**Background**

Schools, clubs and home workshops want a desktop 3D printer that melts plastic filament, and they want to build and repair it themselves. We sell it as a kit. We are a small wood-routing workshop. There is no budget for moulds or dies, our smallest cutter is 2 mm, and each sheet is cut from one face only.

**Goals**

- Print PLA from 1.75 mm filament in 0.2 mm layers, in a space of at least 180 x 180 x 170 mm.
- Carry a print of up to 1 kg, and travel at 150 mm/s in the plane of the layer.
- Run the nozzle at up to 230 °C and the bed's heater at up to 100 °C.
- When the power fails, the head must not sink on to the print.
- A buyer can assemble and service it with hand tools and no glue in the frame.
- Material and bought parts cost no more than 300 euros a kit.

**Constraints**

- Volume: 100 kits a year.
- Room on the bench, moving parts and cables included: 520 mm wide, 500 mm deep, 600 mm high. The filament spool and mains plug are not counted.
- Mass: at most 7 kg.
- Supply: 230 V mains, for a load of 200 W. Live terminals must be out of reach.
- Indoor use, dry, 15 to 25 °C.
- The hot end is the common groove-mount type, with a 16 mm collar and a 12 mm groove.
- The bed must also accept heated plates with M3 holes on a 209 mm square.
- A 20 x 4 character display can be added later. Its bezel is 98 x 40 mm and its M3 screws stand on 146 x 53.5 mm.

---

**What the loads ask**

The forces are small and the accuracy is not. I estimate the bed at 0.6 kg, so 1.6 kg with a full print. Reaching 150 mm/s within 2.3 mm takes 5 m/s², or 1.6 x 5 = 8 N plus friction. The head comes to about 0.55 kg and the beam under it to 0.9 kg, so the lift carries 1.45 x 9.81 = 14 N. Stiffness therefore sizes the machine. A guide that sags by a good part of a 0.2 mm layer can spoil the print.

**Which part moves where**

A head on a one-sided arm would need the least material. Its two 8 mm rods would reach about 230 mm from the column, and 5.4 N at the end bends them 5.4 x 230³ / (3 x 210,000 x 402) = 0.26 mm, more than a layer. Holding the beam at both ends leaves 308 mm between supports and 0.04 mm of sag. With 6 mm rods that would be 0.12 mm, so 8 mm stays.

The other choice is the bed. A bed that only rises needs a tall box and a head that moves both ways. A bed that slides front to back needs only a low base, and sweeps 220 mm of carriage plus 209 mm of travel, 429 mm in all. That fits the depth, so the bed slides (Y), the beam climbs a gantry (Z) and the head runs along the beam (X).

**A frame from one sheet**

Aluminium profiles would be stiff, but they and their brackets eat into the 300 euros. Printed brackets tie up a printer for hours per kit. The shop already routes board, so all 41 plates, in 31 shapes, come from 6 mm MDF in one set-up each.

The base is a box open at the top, 297 x 340 x 67 mm. Each side wall and its sloping brace are one piece, which holds the 373 mm gantry upright. Most plates meet by tenons with 0.15 mm of play. An M4 x 20 screw then pulls into a nut held in a T-slot, so there is no glue. Inside corners of the slots get 1.1 mm radius reliefs, because a 2 mm cutter leaves a radius that would hold the tenon off.

**Holding round rods in flat board**

The Y and Z rods press into 7.85 mm holes. Bushings lie in slots narrower than themselves, and cable ties hold them on the bed and head. Three bushings carry the bed, two on the left rod and one on the right. A fourth could bind if the rods were not quite parallel.

With a centred 1 kg print the right rod takes 7.9 N, and at mid-span it sags 7.9 x 328³ / (48 x 210,000 x 201) = 0.14 mm. If the print stands right over that rod, the sag is 0.22 mm. The empty bed gives 0.05 mm. The difference builds up slowly as the print grows. It stays open; a 10 mm rod and bushing on the right would cut it to 41%.

Each beam end is a sandwich. Front and middle plates pinch two bushings by 0.1 mm per plate, and middle and back plates clamp the X rods. Printed PETG packers fill the 10 mm gap at the screws, so their pull reaches the rods without bending a plate. The top and bottom plates are 0.8 mm narrower than their room, so they do not stop the clamping.

**Belts across, screws up**

X and Y use 6 mm GT2 belts on 20-tooth pulleys, 40 mm a turn. The NEMA 17 motors give 0.55 N m at 1.7 A. At 1.4 A that is 0.45 N m, and 0.45 / 0.00637 gives about 70 N at the belt when holding. I count on 40 N while running, against the 8 N plus friction. Both motors slide 2 mm in slots to tighten their belts.

Two motors lift the beam through plain M5 rods, which are far cheaper than trapezoidal screws. The thread's lead angle is 3.3°, well under the friction angle of steel on steel, so the beam stays up without power. Each rod is joined to its shaft by a push-on polyurethane hose, which lets a slightly bent rod lean. A thrust of 150 N on one screw asks about 0.09 N m. I estimate the hose's grip at 0.15 N m.

**Filament and heat**

The extruder drives directly from its motor. A 38 N spring on a 25.5 mm arm presses the roller, at 15.5 mm, with 38 x 25.5 / 15.5 = 62 N. Its body and lever are printed in ABS. The motor carries a finned heat sink, since a hot shaft would soften PLA at the drive wheel.

The bed is a 3 mm glass pane with a 120 W foil heater under it, 3.3 mm clear of the MDF. The firmware isn't in the model yet; it must switch the heater on for at most 70% of the time, 84 W on average, to keep the plug's mean draw within 200 W. Its four sprung corners are sintered PA12, bought from a printing service, because PETG softens near 80 °C and ABS near 100 °C. Clips hold the glass, so it needs no holes.

**Leads that follow the motion**

The head's leads stand in an arch between a mast on the head and an arm on the beam. An overhead hook would need a taller frame. The arch is 345 mm long, where the far end of travel asks 315 mm. The bed's leads roll in a loop on the floor. The 12 V sockets for the fans and the blower are of a smaller plug series, so no sensor lead fits them.

The controller sits on the left brace and the 12 V supply on the right. A printed ABS V0 box with a screwed lid encloses the mains terminals.

**Building and servicing it**

The Y motor joins its plate first, then floor, sides, gantry and front wall. The bed goes in with its rods, and the rear wall is pressed on to them. The finished beam slides down the Z rods until its screws stand in the hoses, and then the top brackets close the frame. A 6 mm hole in the side lets a driver reach the Y belt clamp later.

**Check against the brief**

- **Print space:** met, 200 x 200 x 190 mm. The corners of the 200 mm square just touch the cut corners of the pane; a 180 mm square lies wholly on it.
- **0.2 mm layers:** to be tested. The calculated sag is 0.04 mm in X, but up to 0.22 mm in the right Y rod.
- **1 kg print:** met for drive force, 8 N plus friction against 40 N; the rod sag above is open.
- **150 mm/s:** to be tested. It needs 3.75 turns a second.
- **230 °C nozzle, 100 °C heater:** to be tested, the heater under its cap of 84 W, with which the bed warms more slowly.
- **No sinking without power:** met by the thread, 3.3° against a friction angle of 5.7° even if oiled.
- **Bench room:** met, 469 of 520 mm wide over the beam ends and 435 of 500 mm deep over panel and bed travel. The cable arch reaches about 533 of 600 mm with the beam at the top.
- **Mass:** estimated at 6.0 kg against 7; to be weighed.
- **200 W:** not met at full load while the bed heater is switched on, and not shown on average, since the efficiency is a guess. Uncapped, the 12 V load is 16.5 A x 12 V = 198 W. The supply's own losses come on top: I take its efficiency as 85%, and the plug would draw 198 / 0.85 = 233 W. With the bed heater capped at 84 W and 78 W for all else, it draws 162 / 0.85 = 191 W on average, and this stays within 200 W down to an efficiency of 81%. In the spells when the heater is on, the plug still draws up to 233 W. The draw at the plug is to be measured, and the cap lowered if it is over. The peak stays open: an 84 W heater must replace the 120 W one, unless the shop lets the average count.
- **Live terminals:** enclosed; finger access to be tested.
- **Hot end, 209 mm hole square, display:** met: a 12.15 mm slot and a 15.85 mm press seat, M3 holes on 209 and 146 x 53.5 mm, and a 100 x 44 mm window.
- **Hand tools, no glue in the frame:** met; 44 equal M4 x 20 screws join most of the plates, and M3 screws clamp the beam's ends.
- **Volume and cutter:** cutter met, with holes from 2.4 mm up and every plate cut from one face. 100 kits need no tooling, but their routing and printing hours must be worked out.
- **Cost:** not costed; the parts list must be priced against 300 euros before release. MDF, M5 rod and hose couplings serve it.
- **Indoors, 15 to 25 °C:** MDF suits a dry room; the drive wheel must be shown to stay below PLA's 60 °C at 25 °C.

These weak spots are open:

- Both Z motors share one driver and can lose level if one is turned by hand; the manual must show how to level them.
- The Z rods stand 7 mm above their brackets, so the keepers there stay swung aside and the press fits alone hold the rods. Rods of 313 mm would let the keepers close.
- The belt clamps depend on a well-printed slit, to be pulled at 70 N before release.
- The extruder has little thermal margin in a room much above 25 °C.

design.py (build123d, millimetres) builds the pieces and their assembly, and ends with product, the parts list, where each made piece names the folder of its shop programs. Its other words: bodies: what moves as one, the first standing still; joins: how the copies of a body hold; joints: a tree, each at 0 in the pose drawn; after: joints that move first; holds_by: the pair that keeps a setting, or hand, or load; stops: copies that meet at the end of a range; couples: gears, screws, belts and cables; springs: their two ends; cables: drawn only; order: each copy with the way it comes from, and how far; show: about six seconds of the product at work; comes_out: pulls right out; bends: pressed aside as the other moves; in_place: wound, tied or threaded where it sits; carries: the load of its use; yearly: how many are made in a year; spec: the ratings, loads, sizes and flows of such a product; drives: what moves each axis; tools: tool points with their payload. Part 1 of 4:

FILE: design.py
"""A RepRap filament printer whose frame is routed from 6 mm MDF and joined by tenons, screws and captive nuts."""

import math
from collections import namedtuple

from build123d import *


X, Y, Z = Vector(1, 0, 0), Vector(0, 1, 0), Vector(0, 0, 1)
SIDES, FOUR = (-1, 1), (1, 2, 3, 4)
UP, LEFT, DOWN, RIGHT = 0, 90, 180, 270  # the way in which a tenon points
CUT = Mode.SUBTRACT
BASE = (Align.CENTER, Align.CENTER, Align.MIN)
ON_EDGE = (Align.CENTER, Align.MIN)

# Sheet and plate joints
T = 6
PLAY = 0.15
RELIEF_R, RELIEF_IN = 1.1, 0.7  # corner reliefs for the 2 mm router bit
TENON, TENON_AT, LONG_TENON = 9, 12.5, 20
TEE_WIDTH, TEE_DEPTH, TEE_NUT_AT = 4.2, 15, 5.5
M2_HOLE, M3_HOLE, M4_HOLE, M5_HOLE, M8_HOLE = 2.4, 3.4, 4.5, 5.5, 8.2
ROD_SEAT_D, NUT_GRIP, TAPPING_PILOT = 7.85, 0.15, 2.3  # rods and captive nuts are pressed into the MDF

# Standard parts
NUTS = {2: (4, 1.6), 3: (5.5, 2.4), 4: (7, 3.2), 5: (8, 4.7), 8: (13, 6.8)}  # ISO 4032: across flats, height
LOCK_RINGS = {3: (5.2, 4), 8: (12.2, 9.2)}  # ISO 10511: collar, overall height
TRUSS_HEAD, PAN_HEAD, M2_HEAD, CAP_HEAD = (9.4, 2.5), (5.6, 2.4), (4, 1.6), (5.5, 3)
HEX_HEADS = {3: 2, 8: 5.3}  # ISO 4017: height
FRAME_SCREW_L, WASHER, THUMB_NUT = 20, (3.2, 7, 0.5), (10, 3)
ROD_D = 8
BUSH_D, BUSH_L, BUSH_BORE, BUSH_GROOVES = 15, 24, 8.03, 16.4  # LM8UU

# Standard parts of the drives
BEARINGS = {"608": (8, 12.5, 22, 7), "624": (4, 6.9, 13, 5), "623": (3, 5.2, 10, 4)}  # bore, inner ring, outside, width
MOTOR_W, MOTOR_CORNER, MOTOR_CAP, MOTOR_HOLES, MOTOR_TAP = 42.3, 4, 8, 31, 4.5  # NEMA 17
MOTOR_PILOT, MOTOR_PILOT_H, SHAFT_D, SHAFT_FLAT, FLAT_FROM = 22, 2, 5, 2, 5
AXIS_MOTOR_L, E_MOTOR_L, SHAFT_L = 47, 38, 20
MOTOR_SOCKET = (16, 4, 7)
PILOT_SEAT, MOTOR_SLIDE = MOTOR_PILOT + 0.4, 2  # a belt is tightened by sliding its motor, by up to two teeth
PULLEY_TEETH, PULLEY_R, PULLEY_HUB_D, PULLEY_FLANGE, PULLEY_FACE, PULLEY_L = 20, 6.1, 16, 1.5, 7, 16  # GT2
BELT_PITCH, BELT_W, BELT_T = 2, 6, 1
SWITCH, SWITCH_HOLES, SWITCH_BASE, SWITCH_REACH, SWITCH_TIP = (12.8, 6.5, 5.8), 6.5, 1.5, 6.8, 5.4  # subminiature lever switch
SWITCH_PINS, SWITCH_PIN_L, SWITCH_TRAVEL, LEAF_T, LEAF_W, LEAF_ROOT = 5.08, 3.5, 0.6, 0.3, 3.6, 1.5
FORK_BASE, FORK_HOLES, FORK_W, FORK_GAP, FORK_H, FORK_BEAM = (25, 7, 3), 19, 13, 5, 13, 10.5  # slotted optical switch
TIE_W, TIE_T, TIE_AT, TIE_HEAD = 2.5, 1, 10.3, (4.5, 3, 4.5)
BUNDLE_D = 8  # every tie round leads is drawn for this bundle
LEAD_TIE_AT = BUNDLE_D / 2 + TIE_T

# Base
SIDE_X = 141.5
SIDE_IN, SIDE_OUT = SIDE_X - T / 2, SIDE_X + T / 2
FRONT_Y, REAR_Y = -201, 127  # inner faces of the end walls
WALL_W, WALL_H, WALL_SCREW_Z = 297, 67, 40
NOTCH_X, NOTCH_W, NOTCH_DEPTH, FRONT_NOTCH_W = 108, 20, 7, 7
FLOOR_Z = 20
FLOOR_MID = FLOOR_Z - T / 2
FLOOR_SIDE_SCREWS, FLOOR_END_SCREW = (-157, -50, 57), 46.5
OPENING, OPENING_CORNER = (146, 200), 18
FLOOR_HOLES = ((-118, -183), (124, -185), (119, 106))
FLOOR_CABLE_HOLE, FLOOR_CABLE_HOLE_D, FLOOR_TIE_X, FLOOR_BED_TIE = (13.4, 84), 10, 105, (-118, 6)
SIDE_TOP, SIDE_RAMP, SIDE_STOP = 58, (-191, -182), (-72, -62)
BRACE_FOOT_Z, BRACE_TOP_Y = 72, 33
BOARD_HOLES_Y, BOARD_HOLES_Z = (36, 82), (74, 167)
SIDE_SPARE_HOLES, SIDE_CABLE_HOLE, CABLE_HOLE_D = ((36, 160), (82, 157), (36, 81), (82, 81), (108, 74)), (34, 31), 8
SIDE_TIE_Y, SIDE_TIES_Z = 20, (250, 225)  # where the loom is held
SIDE_ACCESS_Y, SIDE_ACCESS_D = 12, 6  # a driver reaches each screw of the Y belt clamp here, once the bed is slid into line
CABLE_NOTCH_Y, CABLE_NOTCH = 24, (26, 11)  # under the floor

# Gantry
HEIGHT = 373
GANTRY_X, EAR_X, EAR_Z = 190, 200, 360
FOOT_X, FOOT_Z, FOOT_PLUG_Z, FOOT_PLUG_HOLE = 204, 66, 17, 18
WINDOW_X, WINDOW_Z, WINDOW_CORNER = 130, 335, 5
GANTRY_SCREWS_Z = (193, 335)
BRACKET_SEAT, BRACKET_SCREW_X, BRACKET_SCREW_Y = (146, 189), 167.5, 19.5
BRACKET_OUTLINE = ((136, -4), (173, -16), (173, -39), (179, -45), (194, -45), (EAR_X, -39), (EAR_X, 10), (145, BRACE_TOP_Y), (136, BRACE_TOP_Y))
Z_KEEPER_Y, Z_KEEPER_W, Z_KEEPER_NOSE, Z_KEEPER_TAIL, Z_KEEPER_CORNERS = -11, 15, 24, 7, (5, 3)

# Z axis
Z_ROD_X, Z_AXIS_Y, Z_ROD_L, Z_SCREW_X = 185, -31, 320, 168.5  # the lead screw
SHELF_Z, SHELF_X, SHELF_Y, SHELF_CORNER, SHELF_SCREW_Y = 66, (136, 200), -52, 7, -26
Z_MOTOR_Z = SHELF_Z - T
GUSSET_X, GUSSET_Y, GUSSET_Z, GUSSET_LAND, GUSSET_SCREW_Z, GUSSET_TENON_Y = 197, -44, 10, 14, 32, -16
# The coupling is a hose, drawn with its free bore and its stretched outside. It grips with 0.15 N m, where the peak thrust asks 0.09, and
# lets the lead screw lean; the screw stands on the shaft's end, and its top is free
HOSE_BORE, HOSE_D, HOSE_L, HOSE_Z = 4.5, 7.3, 21, 68
Z_SCREW_L, Z_SCREW_PITCH = 280, 0.8
Z_STOP_Y, Z_STOP_L, Z_STOP_PITCH, Z_STOP_RANGE, Z_SWITCH_Z, Z_SWITCH_SPACER = -27.5, 65, 0.5, 3, 55, 4
STOP_SPRING_D, STOP_SPRING_WIRE, STOP_SPRING_COILS, STOP_SPRING_L, STOP_SPRING_FREE = 5, 0.6, 7, 10, 15
Z_TRAVEL = 211

# Y axis and bed
Y_ROD_X, Y_ROD_L = 85, 350
BED_Y, BED_Z, BED_HOLES = -28, 76, 209
BED_SLOT, BED_BUSHES = (30, 10), ((-Y_ROD_X, -35), (-Y_ROD_X, 35), (Y_ROD_X, 0))
BUSH_SEAT = math.sqrt(BUSH_D**2 - BED_SLOT[1] ** 2) / 2  # from the plate to the axis of a bushing that lies in its slot
Y_ROD_Z = BED_Z - T - BUSH_SEAT
BED_HALF = ((110, 8), (75, 43), (75, 63), (110, 98), (110, 107), (107, 110), (98, 110), (78, 90), (27, 90), (7, 110), (-7, 110), (-27, 90),
            (-78, 90), (-98, 110), (-107, 110), (-110, 107), (-110, 98), (-90, 78), (-90, 64), (-100, 54), (-100, 19), (-110, 9))
BED_END_WINDOW = ((-22, 36), (22, 36), (56, 70), (-56, 70))
BED_SIDE_WINDOWS = (((-19, 5), (-39, 25), (-60, 25), (-80, 5)), ((70, 4), (49, 25), (41, 25), (20, 4)))
ANCHOR_X, ANCHOR_L, ANCHOR_KNEE_Z, ANCHOR_TOE_Y, ANCHOR_TOE, ANCHOR_TOE_Z = 8, 38, 46, 9, 10, 22  # below the carriage
CHEEK_X, CHEEK_Y, CHEEK_Z, CHEEK_CORNER, CHEEK_TENON = 7.5, -174, 60, 8, 12
Y_PLATE_Y, Y_PLATE_Z = 76.5, 62.5
Y_PLATE_SCREW = (1.2 - CHEEK_X, 39)  # off the plate's middle, so that its nut clears the motor
Y_MOTOR_Y, Y_MOTOR_Z, Y_IDLER_Y = 98, 42.5, -187
Y_IDLER_Z = Y_MOTOR_Z + PULLEY_R - BEARINGS["608"][2] / 2
Y_BELT_Z = Y_MOTOR_Z + PULLEY_R + BELT_T / 2
Y_KEEPER_W, Y_KEEPER_Z, Y_KEEPER_SCREW = 25, 47, (91, 54)
# The heated bed: a plain pane with a foil heater under it, clipped to four sprung corners
GLASS, GLASS_T, GLASS_CORNER, GLASS_GAP = 214, 3, 14, 3.5
FOIL, FOIL_T, FOIL_CORNER, FOIL_TAB, FOIL_TAB_Y = 200, 0.2, 21, (6, 16), 28
CORNER_OUT, CORNER_CHAMFER, CORNER_ARM, CORNER_ARM_W, CORNER_LEDGE, CORNER_PLAY = 5.5, 3, 27, 6, 2, 0.2
BED_SPRING_BORE, BED_SPRING_D, BED_SPRING_L, BED_SPRING_FREE, BED_SCREW_L = 5, 8, 3.3, 7, 16  # each corner goes 0.7 down and 2 up
CLIP_W, CLIP_LEG, CLIP_T, CLIP_PINCH, CLIP_Y = 10, 5, 0.4, 0.2, 86
P_CLIP_BORE, P_CLIP_T, P_CLIP_W, P_CLIP_AT = 6.5, 1, 9.5, 8
GLASS_Z = BED_Z + GLASS_GAP + GLASS_T
CORNER_Z = BED_Z + GLASS_GAP - CORNER_LEDGE
Y_RANGE = (-126, 83)
CLAMP_L, CLAMP_JAWS, CLAMP_SCREWS, CLAMP_SCREW_AT = 30, (4.5, 10.5), 16, 6
CLAMP_GAP, CLAMP_TOOTH = 0.85, (1.1, 0.7)  # for a GT2 belt: 0.63 thick between its teeth and 1.38 over them, with teeth 1.1 wide
X_CLAMP_W, X_CLAMP_SLIT, Y_CLAMP_W, Y_CLAMP_SLIT = 12, 9, 2 * ANCHOR_X - T, 8

# Display panel, for a 20 x 4 character module with knob, buzzer and button; it stays empty: jobs come over USB, and the board has the module's two headers
PANEL, PANEL_SLOPE, PANEL_FOOT_Y = (175, 79), 50, -264.6
PANEL_WINDOW, PANEL_WINDOW_AT = (100, 44), (-12, 39)
PANEL_HOLES, PANEL_HOLES_AT = (146, 53.5), 45
PANEL_KNOB_X, PANEL_KNOBS = 62, ((65, 12), (43.5, 8), (25, 7))
PANEL_CHEEK_X, PANEL_SCREW_AT, PANEL_TENON_AT, PANEL_TENON = 81.5, 57, 38, 24
PANEL_WALL_SCREW_Z = 27

# Beam: each end is a front, middle and back plate that clamp the bushings and the X rods, between a top and a bottom plate
BEAM_Z, X_ROD_Y, X_ROD_AT, X_ROD_L = 110, -16, 22.5, 403
END_H, END_OUT, END_IN = 76, 208, {-1: 158, 1: 150}
END_GAP, END_SQUEEZE = 10, 0.8
END_FRONT_Y, END_MIDDLE_Y, END_BACK_Y = Z_AXIS_Y - END_GAP / 2, X_ROD_Y - ROD_D / 2, X_ROD_Y + ROD_D / 2 + T  # their back faces
END_DECK_AT = X_ROD_AT + ROD_D / 2 + T / 2
END_SLOT, END_GROOVE_DEPTH = 11, 2.8  # each plate pinches the bushings by 0.1
END_TENONS, END_ARM_TENON = ((169.5, 15), (200.5, 7)), (244, 15)  # centre, length
END_SCREWS, END_SCREW_L = ((162, 17), (203, X_ROD_AT)), 40
PACKER_W, PACKER_END = 5.6, 3
END_ROD_NOTCH, END_COUPLING_HOLE, END_NUT_DEPTH, END_SWITCH_POCKET = 12, 10, 3, (4.1, 11.4, 4)
END_DECK_HOLES = {-1: ((204, -30), (252, -16.5)), 1: ((203, -30), (156, -30))}
ARM_X, ARM_TIP_Y, X_MOTOR_X, X_MOTOR_OPENING = 261, -19, -237.5, 33
X_IDLER_X = 155.5
LOOM_ARM_X, LOOM_ARM_SCREW_Z, LOOM_ARM_TAIL, LOOM_ARM_NECK_Z = -211, 126, (16, 106, 166), 160  # the tail's y, bottom and top
LOOM_ARM_KNEE, LOOM_ARM_L, LOOM_ARM_W, LOOM_ARM_TIES, LOOM_TAIL_TIE = (-32, 154), 41, 20, (34, 14), (8, 156)
X_IDLER_AT = BEARINGS["624"][2] / 2 - PULLEY_R
X_BELT_Z = BEAM_Z - PULLEY_R - BELT_T / 2

# Head, parked beside the bed at its home switch
HEAD_X, X_TRAVEL = -126, 228
CARRIAGE_Y = X_ROD_Y - BUSH_SEAT
CARRIAGE_FACE = CARRIAGE_Y - T
CARRIAGE_W, CARRIAGE_TOP, CARRIAGE_SHOULDER, CARRIAGE_CHIN, CARRIAGE_CHIN_W, CARRIAGE_CORNER = 60, 148, 85, 72.5, 30, 3
CARRIAGE_BUSHES = ((-14, BEAM_Z + X_ROD_AT), (14, BEAM_Z + X_ROD_AT), (0, BEAM_Z - X_ROD_AT))
NOZZLE_Y, NOZZLE_Z = -46, 62
DECK_Z, DECK_Y, DECK_SCREW_Y, DECK_TENON, DECK_NUT_DEPTH = 120.6, -82, -58, 7, 3
DECK_RELIEF_W, DECK_RELIEF_DEPTH = 17, 0.4
RIB_X, RIB_Y, RIB_Z, RIB_CORNER, RIB_SCREW_Z, RIB_TENON_Z = 23, -68, 86, 10, 96, 107
MOUNT_COLLAR, MOUNT_GROOVE, MOUNT_COLLAR_H = 16, 12, 3.7  # the usual groove mount of a hot end
RETAINER_HALF, RETAINER_GAP, COLLAR_SEAT = ((12, -16), (21, -5), (21, 5), (12, 16)), 0.3, MOUNT_COLLAR - NUT_GRIP
SINK_D, SINK_CORE, SINK_Z, SINK_FINS, SINK_FIN_PITCH = 22.3, 9, 81, 11, 2.5
BLOCK, BLOCK_AT, BLOCK_Z = (16, 20, 11.5), -5.5, 67.5
CARTRIDGE_D, CARTRIDGE_L, CARTRIDGE_AT, SENSOR_D, SENSOR_AT = 6, 20, (-8, 72), 3, (-13.3, 76)
FAN, FAN_T, FAN_Y, DUCT_Y = 30, 10, -59, -42.5
BLOWER, BLOWER_HOLES, BLOWER_INLET, BLOWER_X, BLOWER_Y, BLOWER_Z = 40, 35, 30, -5.5, DECK_Y - 0.5, 100.4
SPOUT_W, SPOUT_WALL, SPOUT_Y, SPOUT_Z, SPOUT_MOUTH, SPOUT_KNEE_Z, SPOUT_CHAMFER = 28, 1.2, -67.5, 64, 3.5, 74, 6
HOLDER_T, HOLDER_FLANGE, HOLDER_FLANGE_X, HOLDER_SCREW_Y = 3, (11, 4), (-30, 20), -76  # the flange's lap on the shelf, and its thickness
MAST_X, MAST_W, MAST_Z, MAST_TIES_Z = -36, 20, 176, (145, 168)
FILAMENT_D, FILAMENT_BORE, FILAMENT_Z, FEED = 1.75, 2.2, (90, 205), (-85, 25)
FUNNEL_D, FUNNEL_L = 5.5, 3
LINER_D, LINER_BORE, LINER_Z, LINER_LEAD_IN, THROAT_L = 4, 2, 141, 0.7, 15
WHEEL_D, WHEEL_ROOT, WHEEL_SPAN, WHEEL_SCREW_AT = 9, 7.5, (-8.5, 2.5), -5.5
WHEEL_TO_FILAMENT = (WHEEL_ROOT + FILAMENT_D) / 2
E_MOTOR_X, E_MOTOR_Y, E_MOTOR_Z = 10, NOZZLE_Y - WHEEL_TO_FILAMENT, 156
MOTOR_SINK, MOTOR_SINK_H, MOTOR_SINK_BASE, MOTOR_SINK_FINS, MOTOR_SINK_FIN_T = 40, 30, 3, 7, 1.2  # on top of the extruder's motor
BODY_WALL, BODY_FOOT, BODY_SCREW_X, BODY_LUG = 4, 5, 15, (42, 12)
BODY_FOOT_Z = DECK_Z + RETAINER_GAP + T
BODY_Z = BODY_FOOT_Z + BODY_FOOT
TOWER_X, TOWER_Y, TOWER_TOP, TOWER_LEDGE, SPIGOT = -7, (-12.3, 8.5), -8, (2.7, 1.3), (5, 10.2)  # about the motor's axis
PEAK_X, PEAK_Y = -3.6, 1
TOWER_Z = E_MOTOR_Z + TOWER_TOP
LEVER_X, LEVER_W, LEVER_PLATE, LEVER_ARM_W = -9.8, 15.6, 7.3, 13
LEVER_ARM, LEVER_TIP, LEVER_HUB, LEVER_EYE, LEVER_SWING = (12.5, 21.5), -32, 6.5, 4, 8
ROLLER_AT = WHEEL_TO_FILAMENT + (FILAMENT_D + BEARINGS["623"][2]) / 2
PIVOT_D, PIVOT_L, PIVOT_WASHER = 5, 20, (3.2, 9, 1)
# 38 N at the spring pinch the filament with 62 N; the tension screw sets 47 to 80
SPRING_D, SPRING_WIRE, SPRING_COILS, SPRING_L, SPRING_FREE, SPRING_AT = 8, 1.1, 7, 17, 23, (-2.5, -10)
CUP_T, CUP_STEM, CUP_BORE, TENSION_SCREW_L = 2, (5.4, 3), (2.9, 2), 16

# Electrics, behind the gantry's legs
BOARD, BOARD_T, BOARD_CORNER, BOARD_SPACER = (138, 84), 1.6, (46, 16), 5  # the corner's z and y on the left side
SOCKETS = {"right Z motor": (43, 8), "left Z motor": (43, 16), "Y motor": (66, 9), "X motor": (89, 9), "E motor": (112, 9),
           "Y switch": (26, 79), "Z switch": (37, 79), "X switch": (48, 79), "board fan": (60, 79), "fan": (70, 79), "blower": (80, 79),
           "bed thermistor": (116, 79), "thermistor": (127, 79)}  # on the board
PLUGS = {"XH": (2.5, 7), "PH": (2, 6)}  # JST series: pitch, and the socket's height
FAN_SOCKETS = ("fan", "board fan", "blower")  # only these carry 12 V, and only these are PH: no switch or thermistor lead fits them
SERIES = {name: "PH" if name in FAN_SOCKETS else "XH" for name in SOCKETS}
TERMINALS, TERMINAL_PITCH = {"heater": (6.5, 22), "supply": (6.5, 40), "bed": (6.5, 63)}, 5.08
BOARD_FAN, BOARD_FAN_AT = 60, (77.5, 33)  # over the row of drivers
FAN_HOLES = {FAN: 24, BOARD_FAN: 50}
BRIDGE_H, BRIDGE_T, BRIDGE_LEG, BRIDGE_BORE, BRIDGE_SOLE = 26, 3, 10, 6.4, 4
SUPPLY, SUPPLY_Y, SUPPLY_Z, SUPPLY_SCREWS = (31, 62, 220), 48, 76, ((36, 81), (36, 167))
STRIP, STRIP_POLES = (16, 54, 10), {"minus": 27, "plus": 38, "earth": 55, "neutral": 62.5, "live": 70}
COVER_DEPTH, COVER_Y, COVER_Z, COVER_WALL, COVER_PLAY = 42, (12, 112), (23, 84), 2, 0.2
COVER_SCREWS, COVER_BOSS, COVER_POST, LID_SCREWS, BARRIER = ((24, 50), (78, 50)), 9, 8, ((18, 60), (80, 29), (106, 78)), (30, 49, 62)
COVER_OUTLET, GROMMET, GROMMET_LIP = (15, 23), (7.5, 10, 14), 1.5  # bore, hole, outside
FUSE_AT, FUSE_BODY, FUSE_CAP = (27, 40), (22, 11, 18), (25, 14, 8)
INLET, INLET_FLANGE, INLET_AT = (27.2, 26, 46.8), (30.5, 2, 50), (22, 50)  # IEC 60320 C14 with switch and fuse; room for a plug 36 wide

Y_HOME = BED_Y + Y_RANGE[1] + ANCHOR_TOE_Y
Y_SWITCH = (ANCHOR_X + SWITCH_TIP, Y_HOME + SWITCH_REACH)
X_SWITCH = (HEAD_X - CARRIAGE_W / 2 - SWITCH_REACH, CARRIAGE_Y - T / 2 + SWITCH_TIP)
Z_HOME = GLASS_Z - NOZZLE_Z  # the Z switch trips with the nozzle on the glass, and stays tripped all the way down to the parked beam
Z_STOP_X = -(GUSSET_X + T / 2 + Z_SWITCH_SPACER + FORK_BEAM)


# ---------------------------------------------------------------- features of the plate joints

def at(x, y, angle=0):
    return Location((x, y, 0), angle)


def square(centre, u, v, pitch):
    return [Vector(centre) + u * (i * pitch / 2) + v * (j * pitch / 2) for i in SIDES for j in SIDES]


def outline(*points, mode=Mode.ADD):
    """A polygon through the points, whichever way round they run."""
    area = sum(a[0] * b[1] - b[0] * a[1] for a, b in zip(points, points[1:] + points[:1]))
    Polygon(*(points if area > 0 else points[::-1]), align=None, mode=mode)


def holes(d, *places):
    with Locations(*places):
        Circle(d / 2, mode=CUT)


def mortise(length, *places, width=T):
    """A slot that takes a tenon, with relieved corners."""
    with Locations(*places):
        Rectangle(length + PLAY, width + PLAY, mode=CUT)
        with GridLocations(length + PLAY - 2 * RELIEF_IN, width + PLAY - 2 * RELIEF_IN, 2, 2):
            Circle(RELIEF_R, mode=CUT)


def tenon(length, *places, height=T):
    """A tenon on an edge, with relieved roots."""
    with Locations(*places):
        Rectangle(length, height, align=ON_EDGE)
        holes(2 * RELIEF_R, *[(s * (length / 2 + RELIEF_IN), RELIEF_IN) for s in SIDES])


def tee_slot(*places):
    """The way of an M4 screw into an edge, and the pocket of its nut."""
    flats, height = (v + 0.2 for v in NUTS[4])
    with Locations(*places):
        Rectangle(TEE_WIDTH, 2 * TEE_DEPTH, mode=CUT)
        with Locations((0, -TEE_NUT_AT - (height + RELIEF_R) / 2)):
            Rectangle(flats, height + RELIEF_R, mode=CUT)
        with Locations((0, -TEE_NUT_AT - RELIEF_R)):
            SlotCenterToCenter(flats, 2 * RELIEF_R, mode=CUT)


def edge_joint(*places):
    """The usual joint on the plate that butts: a T-slot between two tenons."""
    with Locations(*places):
        tenon(TENON, (-TENON_AT, 0), (TENON_AT, 0))
    tee_slot(*places)


def face_joint(*places):
    """The usual joint on the plate that is butted: a screw hole between two mortises."""
    with Locations(*places):
        mortise(TENON, (-TENON_AT, 0), (TENON_AT, 0))
    holes(M4_HOLE, *places)


def motor_holes(place):
    """The NEMA 17 face: pilot and four screws."""
    holes(PILOT_SEAT, place)
    with Locations(place):
        with GridLocations(MOTOR_HOLES, MOTOR_HOLES, 2, 2):
            Circle(M3_HOLE / 2, mode=CUT)


def motor_slots(place):
    """The NEMA 17 face of a belt's motor, drawn out along the belt."""
    with Locations(place):
        SlotCenterToCenter(MOTOR_SLIDE, PILOT_SEAT, mode=CUT)
        with GridLocations(MOTOR_HOLES, MOTOR_HOLES, 2, 2):
            SlotCenterToCenter(MOTOR_SLIDE, M3_HOLE, mode=CUT)


def nut_pockets(d, *places):
    """The sketch of hexagonal pockets that grip their nuts, with relieved corners."""
    with BuildSketch(Plane.XY.offset(T), mode=Mode.PRIVATE) as pockets:
        with Locations(*places):
            nut = RegularPolygon((NUTS[d][0] - NUT_GRIP) / 2, 6, major_radius=False)
            with PolarLocations(nut.radius - RELIEF_R + 0.1, 6):
                Circle(RELIEF_R)
    return pockets.sketch


def switch_holes(place):
    with Locations(place):
        holes(M2_HOLE, (-SWITCH_HOLES / 2, 0), (SWITCH_HOLES / 2, 0))


def tie_holes(*places, reach=TIE_AT):
    with Locations(*places):
        holes(M3_HOLE, (0, -reach), (0, reach))


# ---------------------------------------------------------------- frame

def make_floor():
    middle = (FRONT_Y + REAR_Y) / 2
    with BuildPart() as floor:
        with BuildSketch():
            with Locations((0, middle)):
                Rectangle(2 * SIDE_IN, REAR_Y - FRONT_Y)
            edge_joint(*[at(s * SIDE_IN, y, -90 * s) for s in SIDES for y in FLOOR_SIDE_SCREWS])
            edge_joint(*[at(s * FLOOR_END_SCREW, y, way) for s in SIDES for y, way in ((FRONT_Y, DOWN), (REAR_Y, UP))])
            mortise(CHEEK_TENON, *[at(s * CHEEK_X, Y_IDLER_Y, 90) for s in SIDES])
            mortise(LONG_TENON, at(-CHEEK_X, Y_MOTOR_Y, 90))
            holes(M4_HOLE, *FLOOR_HOLES)
            holes(FLOOR_CABLE_HOLE_D, FLOOR_CABLE_HOLE)
            tie_holes(*[(s * FLOOR_TIE_X, CABLE_NOTCH_Y) for s in SIDES], at(*FLOOR_BED_TIE, 90), reach=LEAD_TIE_AT)
            switch_holes(Y_SWITCH)
        extrude(amount=T)
        with BuildSketch() as opening:
            with Locations((0, middle)):
                Rectangle(*OPENING)
            chamfer(opening.vertices(), OPENING_CORNER)
        extrude(amount=T, mode=CUT)
    return floor.part


def make_side():
    """Side wall and brace in one."""
    with BuildPart() as side:
        with BuildSketch():
            outline((FRONT_Y, 0), (REAR_Y, 0), (REAR_Y, BRACE_FOOT_Z), (BRACE_TOP_Y, HEIGHT - T), (T, HEIGHT - T), (T, Z_MOTOR_Z),
                    (SHELF_Y - PLAY, Z_MOTOR_Z), (SHELF_Y - PLAY, SHELF_Z), (SIDE_STOP[1], SHELF_Z), (SIDE_STOP[0], SIDE_TOP),
                    (SIDE_RAMP[1], SIDE_TOP), (SIDE_RAMP[0], WALL_H), (FRONT_Y, WALL_H))
            holes(2 * RELIEF_R, (T - RELIEF_IN, Z_MOTOR_Z + RELIEF_IN), (SHELF_Y - PLAY + RELIEF_IN, Z_MOTOR_Z + RELIEF_IN))
            edge_joint(at(FRONT_Y, WALL_SCREW_Z, LEFT), at(REAR_Y, WALL_SCREW_Z, RIGHT), *[at(T, z, LEFT) for z in GANTRY_SCREWS_Z])
            tee_slot(at(BRACKET_SCREW_Y, HEIGHT - T), at(SHELF_SCREW_Y, Z_MOTOR_Z))
            face_joint(*[(y, FLOOR_MID) for y in FLOOR_SIDE_SCREWS])
            holes(M3_HOLE, *[(y, z) for y in BOARD_HOLES_Y for z in BOARD_HOLES_Z], *SIDE_SPARE_HOLES, *COVER_SCREWS)
            holes(CABLE_HOLE_D, SIDE_CABLE_HOLE)
            holes(SIDE_ACCESS_D, (SIDE_ACCESS_Y, Y_BELT_Z + CLAMP_SCREW_AT))
            tie_holes(*[at(SIDE_TIE_Y, z, 90) for z in SIDE_TIES_Z], reach=LEAD_TIE_AT)
            with Locations((CABLE_NOTCH_Y, 0)):
                RectangleRounded(CABLE_NOTCH[0], 2 * CABLE_NOTCH[1], T / 2, mode=CUT)
        extrude(amount=T)
    return side.part


def make_gantry():
    half = ((WINDOW_X - WINDOW_CORNER, WINDOW_Z), (WINDOW_X, WINDOW_Z - WINDOW_CORNER), (WINDOW_X, Z_MOTOR_Z), (SIDE_OUT + PLAY, Z_MOTOR_Z),
            (SIDE_OUT + PLAY, 0), (FOOT_X, 0), (FOOT_X, FOOT_Z), (GANTRY_X, FOOT_Z + FOOT_X - GANTRY_X),
            (GANTRY_X, EAR_Z - EAR_X + GANTRY_X), (EAR_X, EAR_Z), (EAR_X, HEIGHT))
    with BuildPart() as gantry:
        with BuildSketch():
            outline(*half, *[(-x, z) for x, z in half[::-1]])
            for s in SIDES:
                holes(2 * RELIEF_R, (s * (SIDE_OUT + PLAY - RELIEF_IN), Z_MOTOR_Z - RELIEF_IN))
                mortise(BRACKET_SEAT[1] - BRACKET_SEAT[0], (s * sum(BRACKET_SEAT) / 2, HEIGHT), width=2 * T - PLAY)
                tee_slot(at(s * BRACKET_SCREW_X, HEIGHT - T))
                face_joint(*[at(s * SIDE_X, z, 90) for z in GANTRY_SCREWS_Z], at(s * GUSSET_X, GUSSET_SCREW_Z, 90))
                holes(M4_HOLE, (s * Z_SCREW_X, SHELF_Z - T / 2))
                holes(FOOT_PLUG_HOLE, (s * Z_SCREW_X, FOOT_PLUG_Z))
        extrude(amount=T)
    return gantry.part


def end_wall(middle_notch):
    """What both end walls share. The notches let the nuts under the bed pass."""
    Rectangle(WALL_W, WALL_H, align=ON_EDGE)
    for s in SIDES:
        face_joint(at(s * SIDE_X, WALL_SCREW_Z, 90), (s * FLOOR_END_SCREW, FLOOR_MID))
        holes(ROD_SEAT_D, (s * Y_ROD_X, Y_ROD_Z))
    for x, width in ((-NOTCH_X, NOTCH_W), (0, middle_notch), (NOTCH_X, NOTCH_W)):
        with Locations((x, WALL_H)):
            RectangleRounded(width, 2 * NOTCH_DEPTH, RELIEF_R, mode=CUT)


def make_front_wall():
    with BuildPart() as wall:
        with BuildSketch():
            end_wall(FRONT_NOTCH_W)
            for s in SIDES:
                mortise(LONG_TENON, at(s * CHEEK_X, WALL_SCREW_Z, 90))
                face_joint(at(s * PANEL_CHEEK_X, PANEL_WALL_SCREW_Z, 90))
                holes(M4_HOLE, (s * Y_KEEPER_SCREW[0], Y_KEEPER_SCREW[1]))
        extrude(amount=T)
    return wall.part


def make_rear_wall():
    with BuildPart() as wall:
        with BuildSketch():
            end_wall(NOTCH_W)
            mortise(TENON, *[at(-CHEEK_X, Y_PLATE_SCREW[1] + s * TENON_AT, 90) for s in SIDES])
            holes(M4_HOLE, Y_PLATE_SCREW)
        extrude(amount=T)
    return wall.part


def make_idler_cheek():
    with BuildPart() as cheek:
        with BuildSketch():
            outline((FRONT_Y, FLOOR_Z), (CHEEK_Y, FLOOR_Z), (CHEEK_Y, CHEEK_Z - CHEEK_CORNER), (CHEEK_Y - CHEEK_CORNER, CHEEK_Z), (FRONT_Y, CHEEK_Z))
            tenon(LONG_TENON, at(FRONT_Y, WALL_SCREW_Z, LEFT))
            tenon(CHEEK_TENON, at(Y_IDLER_Y, FLOOR_Z, DOWN))
            holes(M8_HOLE, (Y_IDLER_Y, Y_IDLER_Z))
        extrude(amount=T)
    return cheek.part


def make_y_motor_plate():
    with BuildPart() as plate:
        with BuildSketch():
            outline((Y_PLATE_Y, FLOOR_Z), (REAR_Y, FLOOR_Z), (REAR_Y, WALL_H - NOTCH_DEPTH - 1), (REAR_Y - TENON, Y_PLATE_Z), (Y_PLATE_Y, Y_PLATE_Z))
            edge_joint(at(REAR_Y, Y_PLATE_SCREW[1], RIGHT))
            tenon(LONG_TENON, at(Y_MOTOR_Y, FLOOR_Z, DOWN))
            motor_slots((Y_MOTOR_Y, Y_MOTOR_Z))
        extrude(amount=T)
    return plate.part


def make_y_rod_keeper():
    with BuildPart() as keeper:
        with BuildSketch():
            with Locations((Y_ROD_X, Y_KEEPER_Z)):
                Rectangle(Y_KEEPER_W, WALL_H - Y_KEEPER_Z, align=ON_EDGE)
            holes(M4_HOLE, Y_KEEPER_SCREW)
        extrude(amount=T)
    return keeper.part


def on_slope(length):
    """The y and z of a place on the back of the display face."""
    return PANEL_FOOT_Y + length * math.cos(math.radians(PANEL_SLOPE)), length * math.sin(math.radians(PANEL_SLOPE))


def make_display_cheek():
    wall, top, step = FRONT_Y - T, on_slope(PANEL[1] - T), Y_KEEPER_Z - PLAY
    with BuildPart() as cheek:
        with BuildSketch():
            outline((on_slope(T)[0], 0), (wall, 0), (wall, step), (wall - T - PLAY, step), (wall - T - PLAY, top[1]), top, on_slope(T))
            holes(2 * RELIEF_R, (wall - T - PLAY + RELIEF_IN, step + RELIEF_IN))
            edge_joint(at(wall, PANEL_WALL_SCREW_Z, RIGHT))
            tenon(PANEL_TENON, at(*on_slope(PANEL_TENON_AT), PANEL_SLOPE))
            tee_slot(at(*on_slope(PANEL_SCREW_AT), PANEL_SLOPE))
        extrude(amount=T)
    return cheek.part


def make_display_face():
    with BuildPart() as face:
        with BuildSketch():
            Rectangle(*PANEL, align=ON_EDGE)
            with Locations(PANEL_WINDOW_AT):
                RectangleRounded(*PANEL_WINDOW, RELIEF_R, mode=CUT)
            with Locations((0, PANEL_HOLES_AT)):
                with GridLocations(*PANEL_HOLES, 2, 2):
                    Circle(M3_HOLE / 2, mode=CUT)
            for height, d in PANEL_KNOBS:
                holes(d, (PANEL_KNOB_X, height))
            mortise(PANEL_TENON, *[at(s * PANEL_CHEEK_X, PANEL_TENON_AT, 90) for s in SIDES])
            holes(M4_HOLE, *[(s * PANEL_CHEEK_X, PANEL_SCREW_AT) for s in SIDES])
        extrude(amount=T)
    return face.part


def make_z_motor_shelf():
    inner, outer = SHELF_X
    with BuildPart() as shelf:
        with BuildSketch():
            outline((inner, 0), (inner, SHELF_Y), (outer - SHELF_CORNER, SHELF_Y), (outer, SHELF_Y + SHELF_CORNER), (outer, 0))
            motor_holes((Z_SCREW_X, Z_AXIS_Y))
            holes(ROD_SEAT_D, (Z_ROD_X, Z_AXIS_Y))
            with Locations(((Z_SCREW_X + Z_ROD_X) / 2, Z_AXIS_Y)):
                Rectangle(Z_ROD_X - Z_SCREW_X, ROD_D / 2, mode=CUT)  # the web between pilot and rod would be too thin to stand
            holes(M4_HOLE, (SIDE_X, SHELF_SCREW_Y))
            tee_slot(at(Z_SCREW_X, 0))
            mortise(LONG_TENON, at(outer, GUSSET_TENON_Y, 90), width=2 * T)
        extrude(amount=T)
    return shelf.part


def make_shelf_gusset():
    """The left one carries the Z switch."""
    with BuildPart() as gusset:
        with BuildSketch():
            outline((0, GUSSET_Z), (0, Z_MOTOR_Z), (GUSSET_Y, Z_MOTOR_Z), (GUSSET_Y, Z_MOTOR_Z - GUSSET_LAND), (-GUSSET_LAND, GUSSET_Z))
            edge_joint(at(0, GUSSET_SCREW_Z, RIGHT))
            tenon(LONG_TENON, (GUSSET_TENON_Y, Z_MOTOR_Z))
            holes(M2_HOLE, *[(Z_STOP_Y + s * FORK_HOLES / 2, Z_SWITCH_Z) for s in SIDES])
        extrude(amount=T)
    return gusset.part


def make_top_bracket():
    with BuildPart() as bracket:
        with BuildSketch():
            outline(*BRACKET_OUTLINE)
            mortise(2 * LONG_TENON, (BRACKET_SEAT[0] - LONG_TENON, T / 2), (BRACKET_SEAT[1] + LONG_TENON, T / 2))
            holes(M4_HOLE, (SIDE_X, BRACKET_SCREW_Y), (BRACKET_SCREW_X, T / 2), (Z_ROD_X, Z_KEEPER_Y))
            holes(ROD_SEAT_D, (Z_ROD_X, Z_AXIS_Y))
        extrude(amount=T)
    return bracket.part


def make_z_rod_keeper():
    """Swung aside, since the rods stand proud of the brackets; the rods' press fits hold them."""
    with BuildPart() as keeper:
        with BuildSketch() as sketch:
            with Locations(((Z_KEEPER_TAIL - Z_KEEPER_NOSE) / 2, 0)):
                Rectangle(Z_KEEPER_TAIL + Z_KEEPER_NOSE, Z_KEEPER_W)
            chamfer(sketch.vertices().group_by(Axis.X)[0], Z_KEEPER_CORNERS[0])
            chamfer(sketch.vertices().group_by(Axis.X)[-1], Z_KEEPER_CORNERS[1])
            holes(M4_HOLE, (0, 0))
        extrude(amount=T)
    return keeper.part


# ---------------------------------------------------------------- bed

def both_ends(half):
    return (*half, *[(x, -y) for x, y in half[::-1]])


def make_bed_carriage():
    with BuildPart() as carriage:
        with BuildSketch():
            outline(*both_ends(BED_HALF))
            face_joint(*[at(s * ANCHOR_X, 0, 90) for s in SIDES])
            with Locations(*BED_BUSHES):
                RectangleRounded(BED_SLOT[1], BED_SLOT[0], 2.5, mode=CUT)
            tie_holes(*[at(x, y, 90) for x, y in BED_BUSHES])
            holes(M3_HOLE, *[(i * BED_HOLES / 2, j * BED_HOLES / 2) for i in (-1, 0, 1) for j in (-1, 0, 1) if i or j])
        extrude(amount=T)
        with BuildSketch() as windows:
            for s in SIDES:
                outline(*[(x, s * y) for x, y in BED_END_WINDOW])
            for window in BED_SIDE_WINDOWS:
                outline(*both_ends(window))
            fillet(windows.vertices(), RELIEF_R)
        extrude(amount=T, mode=CUT)
    return carriage.part


def make_belt_anchor():
    """Its toe works the Y switch on the floor, ahead of the way to the motor's screws."""
    half, top, instep = ANCHOR_L / 2, BED_Z - T, ANCHOR_TOE_Z + ANCHOR_TOE
    with BuildPart() as anchor:
        with BuildSketch():
            outline((-half, top), (-half, ANCHOR_KNEE_Z), (ANCHOR_TOE_Y - ANCHOR_TOE, ANCHOR_TOE_Z), (ANCHOR_TOE_Y, ANCHOR_TOE_Z),
                    (ANCHOR_TOE_Y, instep), (half, instep + half - ANCHOR_TOE_Y), (half, top))
            edge_joint(at(0, top))
            holes(M3_HOLE, *[(s * CLAMP_SCREWS / 2, Y_BELT_Z + CLAMP_SCREW_AT) for s in SIDES])
        extrude(amount=T)
    return anchor.part


def make_bed_corner():
    """About its levelling screw, whose head it keeps from turning. The glass lies on the ledge, its cut corner against the wall."""
    edge = (GLASS - BED_HOLES) / 2
    wall = edge - GLASS_CORNER + CORNER_PLAY
    boss = ((edge, wall), (CORNER_OUT, wall + CORNER_CHAMFER), (CORNER_OUT, CORNER_OUT - CORNER_CHAMFER))
    ledge = ((edge - CORNER_ARM_W, edge - CORNER_ARM), (edge, edge - CORNER_ARM), *boss)
    with BuildPart() as corner:
        for half, height in ((ledge, CORNER_LEDGE), (boss, CORNER_LEDGE + GLASS_T)):
            with BuildSketch():
                outline(*half, *[(y, x) for x, y in half[::-1]])
                Circle(M3_HOLE / 2, mode=CUT)
            extrude(amount=height)
        Cylinder(BED_SPRING_D / 2 + CORNER_PLAY, BED_Z + BED_SPRING_L - CORNER_Z, align=BASE, mode=CUT)
        with BuildSketch(Plane.XY.offset(CORNER_LEDGE + GLASS_T)):
            RegularPolygon((NUTS[3][0] + CORNER_PLAY) / 2, 6, major_radius=False)
        extrude(amount=-HEX_HEADS[3], mode=CUT)
    return corner.part


def belt_clamp(thickness, slit):
    """Both ends of a GT2 belt are pushed into the slit, whose ribs at 2 mm pitch take their teeth. The plate it is screwed to shuts the slit."""
    below, above = CLAMP_JAWS
    width, depth = CLAMP_TOOTH
    with BuildPart() as clamp:
        with BuildSketch():
            with Locations((0, -below)):
                RectangleRounded(CLAMP_L, below + above, 1, align=ON_EDGE)
            holes(M3_HOLE, *[(s * CLAMP_SCREWS / 2, CLAMP_SCREW_AT) for s in SIDES])
        extrude(amount=thickness)
        with BuildSketch(Plane.XY.offset(thickness)):
            Rectangle(CLAMP_L, CLAMP_GAP)
            with GridLocations(BELT_PITCH, 0, CLAMP_L // BELT_PITCH - 1, 1):
                Rectangle(width, CLAMP_GAP + 2 * depth)
        extrude(amount=-slit, mode=CUT)
    return clamp.part


def make_x_belt_clamp():
    return belt_clamp(X_CLAMP_W, X_CLAMP_SLIT)


def make_y_belt_clamp():
    return belt_clamp(Y_CLAMP_W, Y_CLAMP_SLIT)


# ---------------------------------------------------------------- X ends (side -1 has the motor, side 1 the idler)

def end_plate(side, height, outer=END_OUT):
    """An upright plate of an X end, with the holes of the screws that clamp it."""
    with Locations((side * (END_IN[side] + outer) / 2, 0)):
        Rectangle(outer - END_IN[side], height)
    holes(M3_HOLE, *[(side * x, s * z) for x, z in END_SCREWS for s in SIDES])
    if side > 0:
        holes(M4_HOLE - 0.4, (X_IDLER_X, X_IDLER_AT))


def deck_mortises(side, tenons):
    for x, length in tenons:
        mortise(length, *[(side * x, s * END_DECK_AT) for s in SIDES])


def end_front(side):
    with BuildPart() as plate:
        with BuildSketch():
            end_plate(side, END_H)
            deck_mortises(side, END_TENONS)
            mortise(2 * BUSH_L, at(side * Z_ROD_X, 0, 90), width=END_SLOT - PLAY)
        extrude(amount=T)
    return plate.part


def end_middle(side):
    height = 2 * END_DECK_AT - T - PLAY
    with BuildPart() as plate:
        with BuildSketch():
            end_plate(side, height)
        extrude(amount=T)
        with BuildSketch(Plane.XY.offset(T)):
            with Locations((side * Z_ROD_X, 0)):
                Rectangle(END_SLOT, height)  # the bushings' seat
        extrude(amount=-END_GROOVE_DEPTH, mode=CUT)
    return plate.part


def end_back(side):
    with BuildPart() as plate:
        with BuildSketch():
            end_plate(side, END_H, ARM_X if side < 0 else END_OUT)
            deck_mortises(side, END_TENONS)
            if side < 0:
                deck_mortises(side, [END_ARM_TENON])
                holes(X_MOTOR_OPENING, (X_MOTOR_X, 0))
                motor_slots((X_MOTOR_X, 0))
                face_joint(at(LOOM_ARM_X, LOOM_ARM_SCREW_Z - BEAM_Z, 90))
        extrude(amount=T)
    return plate.part


def end_deck(side):
    """The outline of a top or bottom plate, seen from below. It is narrower than its room, so that the screws squeeze the X rods."""
    front, back = END_FRONT_Y + END_SQUEEZE / 2, END_BACK_Y - T - END_SQUEEZE / 2
    arm = ((ARM_X, ARM_TIP_Y), (ARM_X, back)) if side < 0 else ((END_OUT, back),)
    outline(*[(-side * x, y) for x, y in ((END_IN[side], back), (END_IN[side], front), (END_OUT, front), *arm)])
    for x, length in END_TENONS:
        tenon(length, at(-side * x, front, DOWN), at(-side * x, back))
    if side < 0:
        tenon(END_ARM_TENON[1], (END_ARM_TENON[0], back))
    with Locations((-side * Z_ROD_X, front)):
        SlotCenterToCenter(2 * (Z_AXIS_Y - front), END_ROD_NOTCH, rotation=90, mode=CUT)


def end_top(side):
    screw = (-side * Z_SCREW_X, Z_AXIS_Y)
    with BuildPart() as plate:
        with BuildSketch():
            end_deck(side)
            holes(M5_HOLE, screw)
            holes(M3_HOLE, *[(-side * x, y) for x, y in END_DECK_HOLES[side]])
            if side < 0:
                switch_holes(at(-X_SWITCH[0], X_SWITCH[1], 90))
        extrude(amount=T)
        extrude(nut_pockets(5, screw), amount=-END_NUT_DEPTH, mode=CUT)  # for the Z nut
        if side < 0:
            with BuildSketch(Plane.XY.offset(T)):  # the pocket of the switch's nuts
                with Locations((-X_SWITCH[0], X_SWITCH[1])):
                    RectangleRounded(*END_SWITCH_POCKET[:2], RELIEF_R)
            extrude(amount=-END_SWITCH_POCKET[2], mode=CUT)
    return plate.part


def end_bottom(side):
    with BuildPart() as plate:
        with BuildSketch():
            end_deck(side)
            holes(END_COUPLING_HOLE, (-side * Z_SCREW_X, Z_AXIS_Y))
            if side < 0:
                holes(M3_HOLE, (-Z_STOP_X, Z_STOP_Y))
        extrude(amount=T)
        if side < 0:
            extrude(nut_pockets(3, (-Z_STOP_X, Z_STOP_Y)), amount=-NUTS[3][1], mode=CUT)  # for the Z stop's nut
    return plate.part


def make_motor_end_front():
    return end_front(-1)


def make_motor_end_middle():
    return end_middle(-1)


def make_motor_end_back():
    return end_back(-1)


def make_motor_end_top():
    return end_top(-1)


def make_motor_end_bottom():
    return end_bottom(-1)


def make_idler_end_front():
    return end_front(1)


def make_idler_end_middle():
    return end_middle(1)


def make_idler_end_back():
    return end_back(1)


def make_idler_end_top():
    return end_top(1)


def make_idler_end_bottom():
    return end_bottom(1)


def packer(screws_at):
    """Fills the gap between front and middle plate at two screws: their pull passes straight on to the X rods, and bends no plate."""
    with BuildPart() as strip:
        with BuildSketch():
            RectangleRounded(PACKER_W, 2 * (screws_at + PACKER_END), 1)
            holes(M3_HOLE, *[(0, s * screws_at) for s in SIDES])
        extrude(amount=END_GAP)
    return strip.part


def make_inner_packer():
    return packer(END_SCREWS[0][1])


def make_outer_packer():
    return packer(END_SCREWS[1][1])


def on_loom_arm(along, across=0):
    """The y and z of a place on the part of the loom arm that rises forward at 45 degrees."""
    return LOOM_ARM_KNEE[0] + (across - along) * math.sqrt(0.5), LOOM_ARM_KNEE[1] + (across + along) * math.sqrt(0.5)


def make_loom_arm():
    """Takes the head's loom from the front of the Z rod to the back of the beam. Its neck passes under the Z rod keeper."""
    back, bottom, top = LOOM_ARM_TAIL
    chin, step = BEAM_Z + END_H / 2 + PLAY, top - LOOM_ARM_NECK_Z
    upper, lower = (on_loom_arm(LOOM_ARM_L, s * LOOM_ARM_W / 2) for s in (1, -1))
    with BuildPart() as arm:
        with BuildSketch():
            outline((END_BACK_Y, bottom), (back - T, bottom), (back, bottom + T), (back, top), (END_BACK_Y + 2 + step, top),
                    (END_BACK_Y + 2, LOOM_ARM_NECK_Z), (sum(upper) - LOOM_ARM_NECK_Z, LOOM_ARM_NECK_Z), upper, lower, (sum(lower) - chin, chin),
                    (END_BACK_Y, chin))
            holes(2 * RELIEF_R, (END_BACK_Y - RELIEF_IN, chin - RELIEF_IN))
            edge_joint(at(END_BACK_Y, LOOM_ARM_SCREW_Z, LEFT))
            tie_holes(LOOM_TAIL_TIE, *[at(*on_loom_arm(along), -45) for along in LOOM_ARM_TIES], reach=LEAD_TIE_AT)
        extrude(amount=T)
    return arm.part


def make_z_stop_spring():
    return ring(STOP_SPRING_D - 2 * STOP_SPRING_WIRE, STOP_SPRING_D, STOP_SPRING_L)


# ---------------------------------------------------------------- head

def make_x_carriage():
    half, chin = CARRIAGE_W / 2, CARRIAGE_CHIN_W / 2
    edge = ((chin - CARRIAGE_CORNER, CARRIAGE_CHIN), (chin, CARRIAGE_CHIN + CARRIAGE_CORNER), (chin, CARRIAGE_SHOULDER),
            (half, CARRIAGE_SHOULDER), (half, CARRIAGE_TOP))
    clamp_screws = [(s * CLAMP_SCREWS / 2, X_BELT_Z + CLAMP_SCREW_AT) for s in SIDES]
    with BuildPart() as carriage:
        with BuildSketch():
            outline(*edge, *[(-x, z) for x, z in edge[::-1]])
            mortise(BUSH_L, *CARRIAGE_BUSHES, width=BED_SLOT[1] - PLAY)
            tie_holes(*CARRIAGE_BUSHES)
            for s in SIDES:
                mortise(DECK_TENON, (s * RIB_X, DECK_Z - T / 2), at(s * RIB_X, RIB_TENON_Z, 90))
                holes(M4_HOLE, (s * RIB_X, RIB_SCREW_Z))
            holes(M3_HOLE, *clamp_screws)
        extrude(amount=T)
        extrude(nut_pockets(3, *clamp_screws), amount=-NUTS[3][1], mode=CUT)  # no spanner reaches behind the hot end
    return carriage.part


def shelf_slot(width):
    """The sketch of a slot from the hot end's axis out through the shelf's front edge."""
    with BuildSketch(Plane.XY.offset(T), mode=Mode.PRIVATE) as slot:
        SlotCenterPoint((0, (NOZZLE_Y + DECK_Y - 1) / 2), (0, NOZZLE_Y), width)
    return slot.sketch

def make_extruder_shelf():
    """Seen from below. Its slot takes the hot end's groove, and is relieved so that a thick sheet goes in too."""
    holder_screws = [(s * BODY_SCREW_X, HOLDER_SCREW_Y) for s in SIDES]
    with BuildPart() as shelf:
        with BuildSketch() as sketch:
            with Locations((0, DECK_Y)):
                Rectangle(CARRIAGE_W, CARRIAGE_FACE - DECK_Y, align=ON_EDGE)
            chamfer(sketch.vertices().group_by(Axis.Y)[0], CARRIAGE_CORNER)
            tenon(DECK_TENON, *[(s * RIB_X, CARRIAGE_FACE) for s in SIDES])
            holes(M4_HOLE, *[(s * RIB_X, DECK_SCREW_Y) for s in SIDES])
            holes(M3_HOLE, *holder_screws, *[(s * BODY_SCREW_X, NOZZLE_Y) for s in SIDES])
        extrude(amount=T)
        extrude(shelf_slot(MOUNT_GROOVE + PLAY), amount=-T, mode=CUT)
        extrude(shelf_slot(DECK_RELIEF_W), amount=-DECK_RELIEF_DEPTH, mode=CUT)
        extrude(nut_pockets(3, *holder_screws), amount=-DECK_NUT_DEPTH, mode=CUT)
    return shelf.part


def make_hot_end_retainer():
    """Seen from below. Its seat grips the hot end's collar and is shallower than it, so the screws on both sides clamp the collar on the shelf."""
    with BuildPart() as retainer:
        with BuildSketch():
            outline(*RETAINER_HALF, *[(-x, y) for x, y in RETAINER_HALF[::-1]])
            holes(M4_HOLE, (0, 0))
            holes(M3_HOLE, *[(s * BODY_SCREW_X, 0) for s in SIDES])
        extrude(amount=T)
        with BuildSketch(Plane.XY.offset(T)):
            Circle(COLLAR_SEAT / 2)
        extrude(amount=RETAINER_GAP - MOUNT_COLLAR_H, mode=CUT)
    return retainer.part


def make_carriage_rib():
    top = DECK_Z - T
    with BuildPart() as rib:
        with BuildSketch():
            outline((CARRIAGE_FACE, RIB_Z), (CARRIAGE_FACE, top), (RIB_Y, top), (RIB_Y, RIB_Z + RIB_CORNER), (RIB_Y + RIB_CORNER, RIB_Z))
            tenon(DECK_TENON, at(CARRIAGE_FACE, RIB_TENON_Z, RIGHT))
            tee_slot(at(CARRIAGE_FACE, RIB_SCREW_Z, RIGHT), at(DECK_SCREW_Y, top))
        extrude(amount=T)
    return rib.part


def make_extruder_body():
    """A foot that takes the hot end's liner, a wall for the motor, and a tower whose funnel catches the filament just under the wheel.
    The spring's spigot stops the lever."""
    front, back, wall_x = E_MOTOR_Y - MOTOR_W / 2, E_MOTOR_Y + MOTOR_W / 2, E_MOTOR_X - BODY_WALL
    near, far = (E_MOTOR_Y + y for y in TOWER_Y)
    ledge, lip = TOWER_LEDGE
    screws = [(s * BODY_SCREW_X, NOZZLE_Y) for s in SIDES]
    with BuildPart() as body:
        with BuildSketch(Plane.XY.offset(BODY_FOOT_Z)):
            outline((-E_MOTOR_X, RIB_Y), (E_MOTOR_X, RIB_Y), (E_MOTOR_X, back), (-E_MOTOR_X, back))
            with Locations((0, NOZZLE_Y)):
                RectangleRounded(*BODY_LUG, CARRIAGE_CORNER)
            holes(M3_HOLE, *screws)
        extrude(amount=BODY_FOOT)
        with BuildSketch(Plane.XY.offset(BODY_Z)):
            with Locations(*screws):
                RegularPolygon((NUTS[3][0] - NUT_GRIP) / 2, 6, major_radius=False)
        extrude(amount=-NUTS[3][1], mode=CUT)
        with BuildSketch(Plane.YZ.offset(E_MOTOR_X)) as wall:
            outline((front, BODY_FOOT_Z), (back, BODY_FOOT_Z), (back, E_MOTOR_Z + MOTOR_W / 2), (front, E_MOTOR_Z + MOTOR_W / 2))
            chamfer(wall.vertices().group_by(Axis.Y)[-1], CARRIAGE_CORNER)
            motor_holes((E_MOTOR_Y, E_MOTOR_Z))
            holes(PIVOT_D + PLAY, (E_MOTOR_Y + MOTOR_HOLES / 2, E_MOTOR_Z + MOTOR_HOLES / 2))  # the pivot's sleeve seats on the motor
        extrude(amount=-BODY_WALL)
        with BuildSketch(Plane.YZ.offset(wall_x)):
            outline((near, BODY_Z), (far, BODY_Z), (far, TOWER_Z), (near - ledge, TOWER_Z), (near - ledge, TOWER_Z - lip), (near, TOWER_Z - lip - ledge))
        extrude(amount=TOWER_X - wall_x)
        with BuildSketch(Plane.XY.offset(TOWER_Z)):
            outline((PEAK_X, E_MOTOR_Y + PEAK_Y), (wall_x, E_MOTOR_Y + PEAK_Y), (wall_x, far), (PEAK_X, far))
        extrude(amount=FUNNEL_L)
        with Locations((SPRING_AT[0], E_MOTOR_Y + SPRING_AT[1], TOWER_Z)):
            Cylinder(SPIGOT[0] / 2, SPIGOT[1], align=BASE)
        with Locations((0, NOZZLE_Y, TOWER_Z)):
            Cone(FILAMENT_BORE / 2, FUNNEL_D / 2, FUNNEL_L, align=BASE, mode=CUT)
        with Locations((0, NOZZLE_Y, BODY_FOOT_Z)):
            Cylinder(LINER_D / 2 + PLAY, LINER_Z + RETAINER_GAP - BODY_FOOT_Z, align=BASE, mode=CUT)
            Cylinder(FILAMENT_BORE / 2, TOWER_Z - BODY_FOOT_Z, align=BASE, mode=CUT)
    return body.part


def make_extruder_lever():
    """Drawn about the motor's axis: the spring lifts the long arm, and the short one presses the roller on the filament."""
    pivot, roller = (MOTOR_HOLES / 2, MOTOR_HOLES / 2), (ROLLER_AT, 0)
    left = Plane.YZ.offset(LEVER_X)
    with BuildPart() as lever:
        with BuildSketch(left):
            with Locations(pivot):
                Circle(LEVER_HUB)
        extrude(amount=LEVER_W)
        with BuildSketch(left):
            SlotCenterPoint((Vector(pivot) + Vector(roller)) / 2, roller, 2 * LEVER_EYE)
        extrude(amount=LEVER_PLATE)
        with BuildSketch(left) as arm:
            outline((LEVER_TIP, LEVER_ARM[0]), (pivot[0], LEVER_ARM[0]), (pivot[0], LEVER_ARM[1]), (LEVER_TIP, LEVER_ARM[1]))
            fillet(arm.vertices().group_by(Axis.X)[0], 2)
        extrude(amount=LEVER_ARM_W)
        with BuildSketch(left):
            with Locations(pivot):
                Circle(PIVOT_D / 2 + 0.15)
            with Locations(roller):
                Circle(3.2 / 2)
        extrude(amount=LEVER_W, mode=CUT)
        with BuildSketch(Plane.XY.offset(LEVER_ARM[0])):
            with Locations(SPRING_AT, (0, WHEEL_TO_FILAMENT)):
                Circle(M3_HOLE / 2)
        extrude(amount=LEVER_ARM[1] - LEVER_ARM[0], mode=CUT)
        with BuildSketch(Plane.XY.offset(LEVER_ARM[0])):  # for the tension screw's nut
            with Locations(SPRING_AT):
                RegularPolygon((NUTS[3][0] - NUT_GRIP) / 2, 6, major_radius=False)
        extrude(amount=NUTS[3][1], mode=CUT)
        with Locations((0, WHEEL_TO_FILAMENT, LEVER_ARM[1] - 1)):
            Cone(M3_HOLE / 2, M3_HOLE / 2 + 0.6, 1, align=BASE, mode=CUT)
    return lever.part


def make_lever_spring():
    return ring(SPRING_D - 2 * SPRING_WIRE, SPRING_D, SPRING_L)


def make_spring_cup():
    """Upside down. It is pressed on the tension screw's tip, and its stem centres the spring."""
    with BuildPart() as cup:
        Cylinder(SPRING_D / 2, CUP_T, align=BASE)
        Cylinder(CUP_STEM[0] / 2, CUP_T + CUP_STEM[1], align=BASE)
        Cylinder(CUP_BORE[0] / 2, CUP_BORE[1], align=BASE, mode=CUT)
    return cup.part


BLOWER_SCREWS = [(BLOWER_X + s * BLOWER_HOLES / 2, BLOWER_Z - BLOWER_HOLES / 2) for s in SIDES]
HOLDER_FACE = BLOWER_Y - FAN_T - HOLDER_T
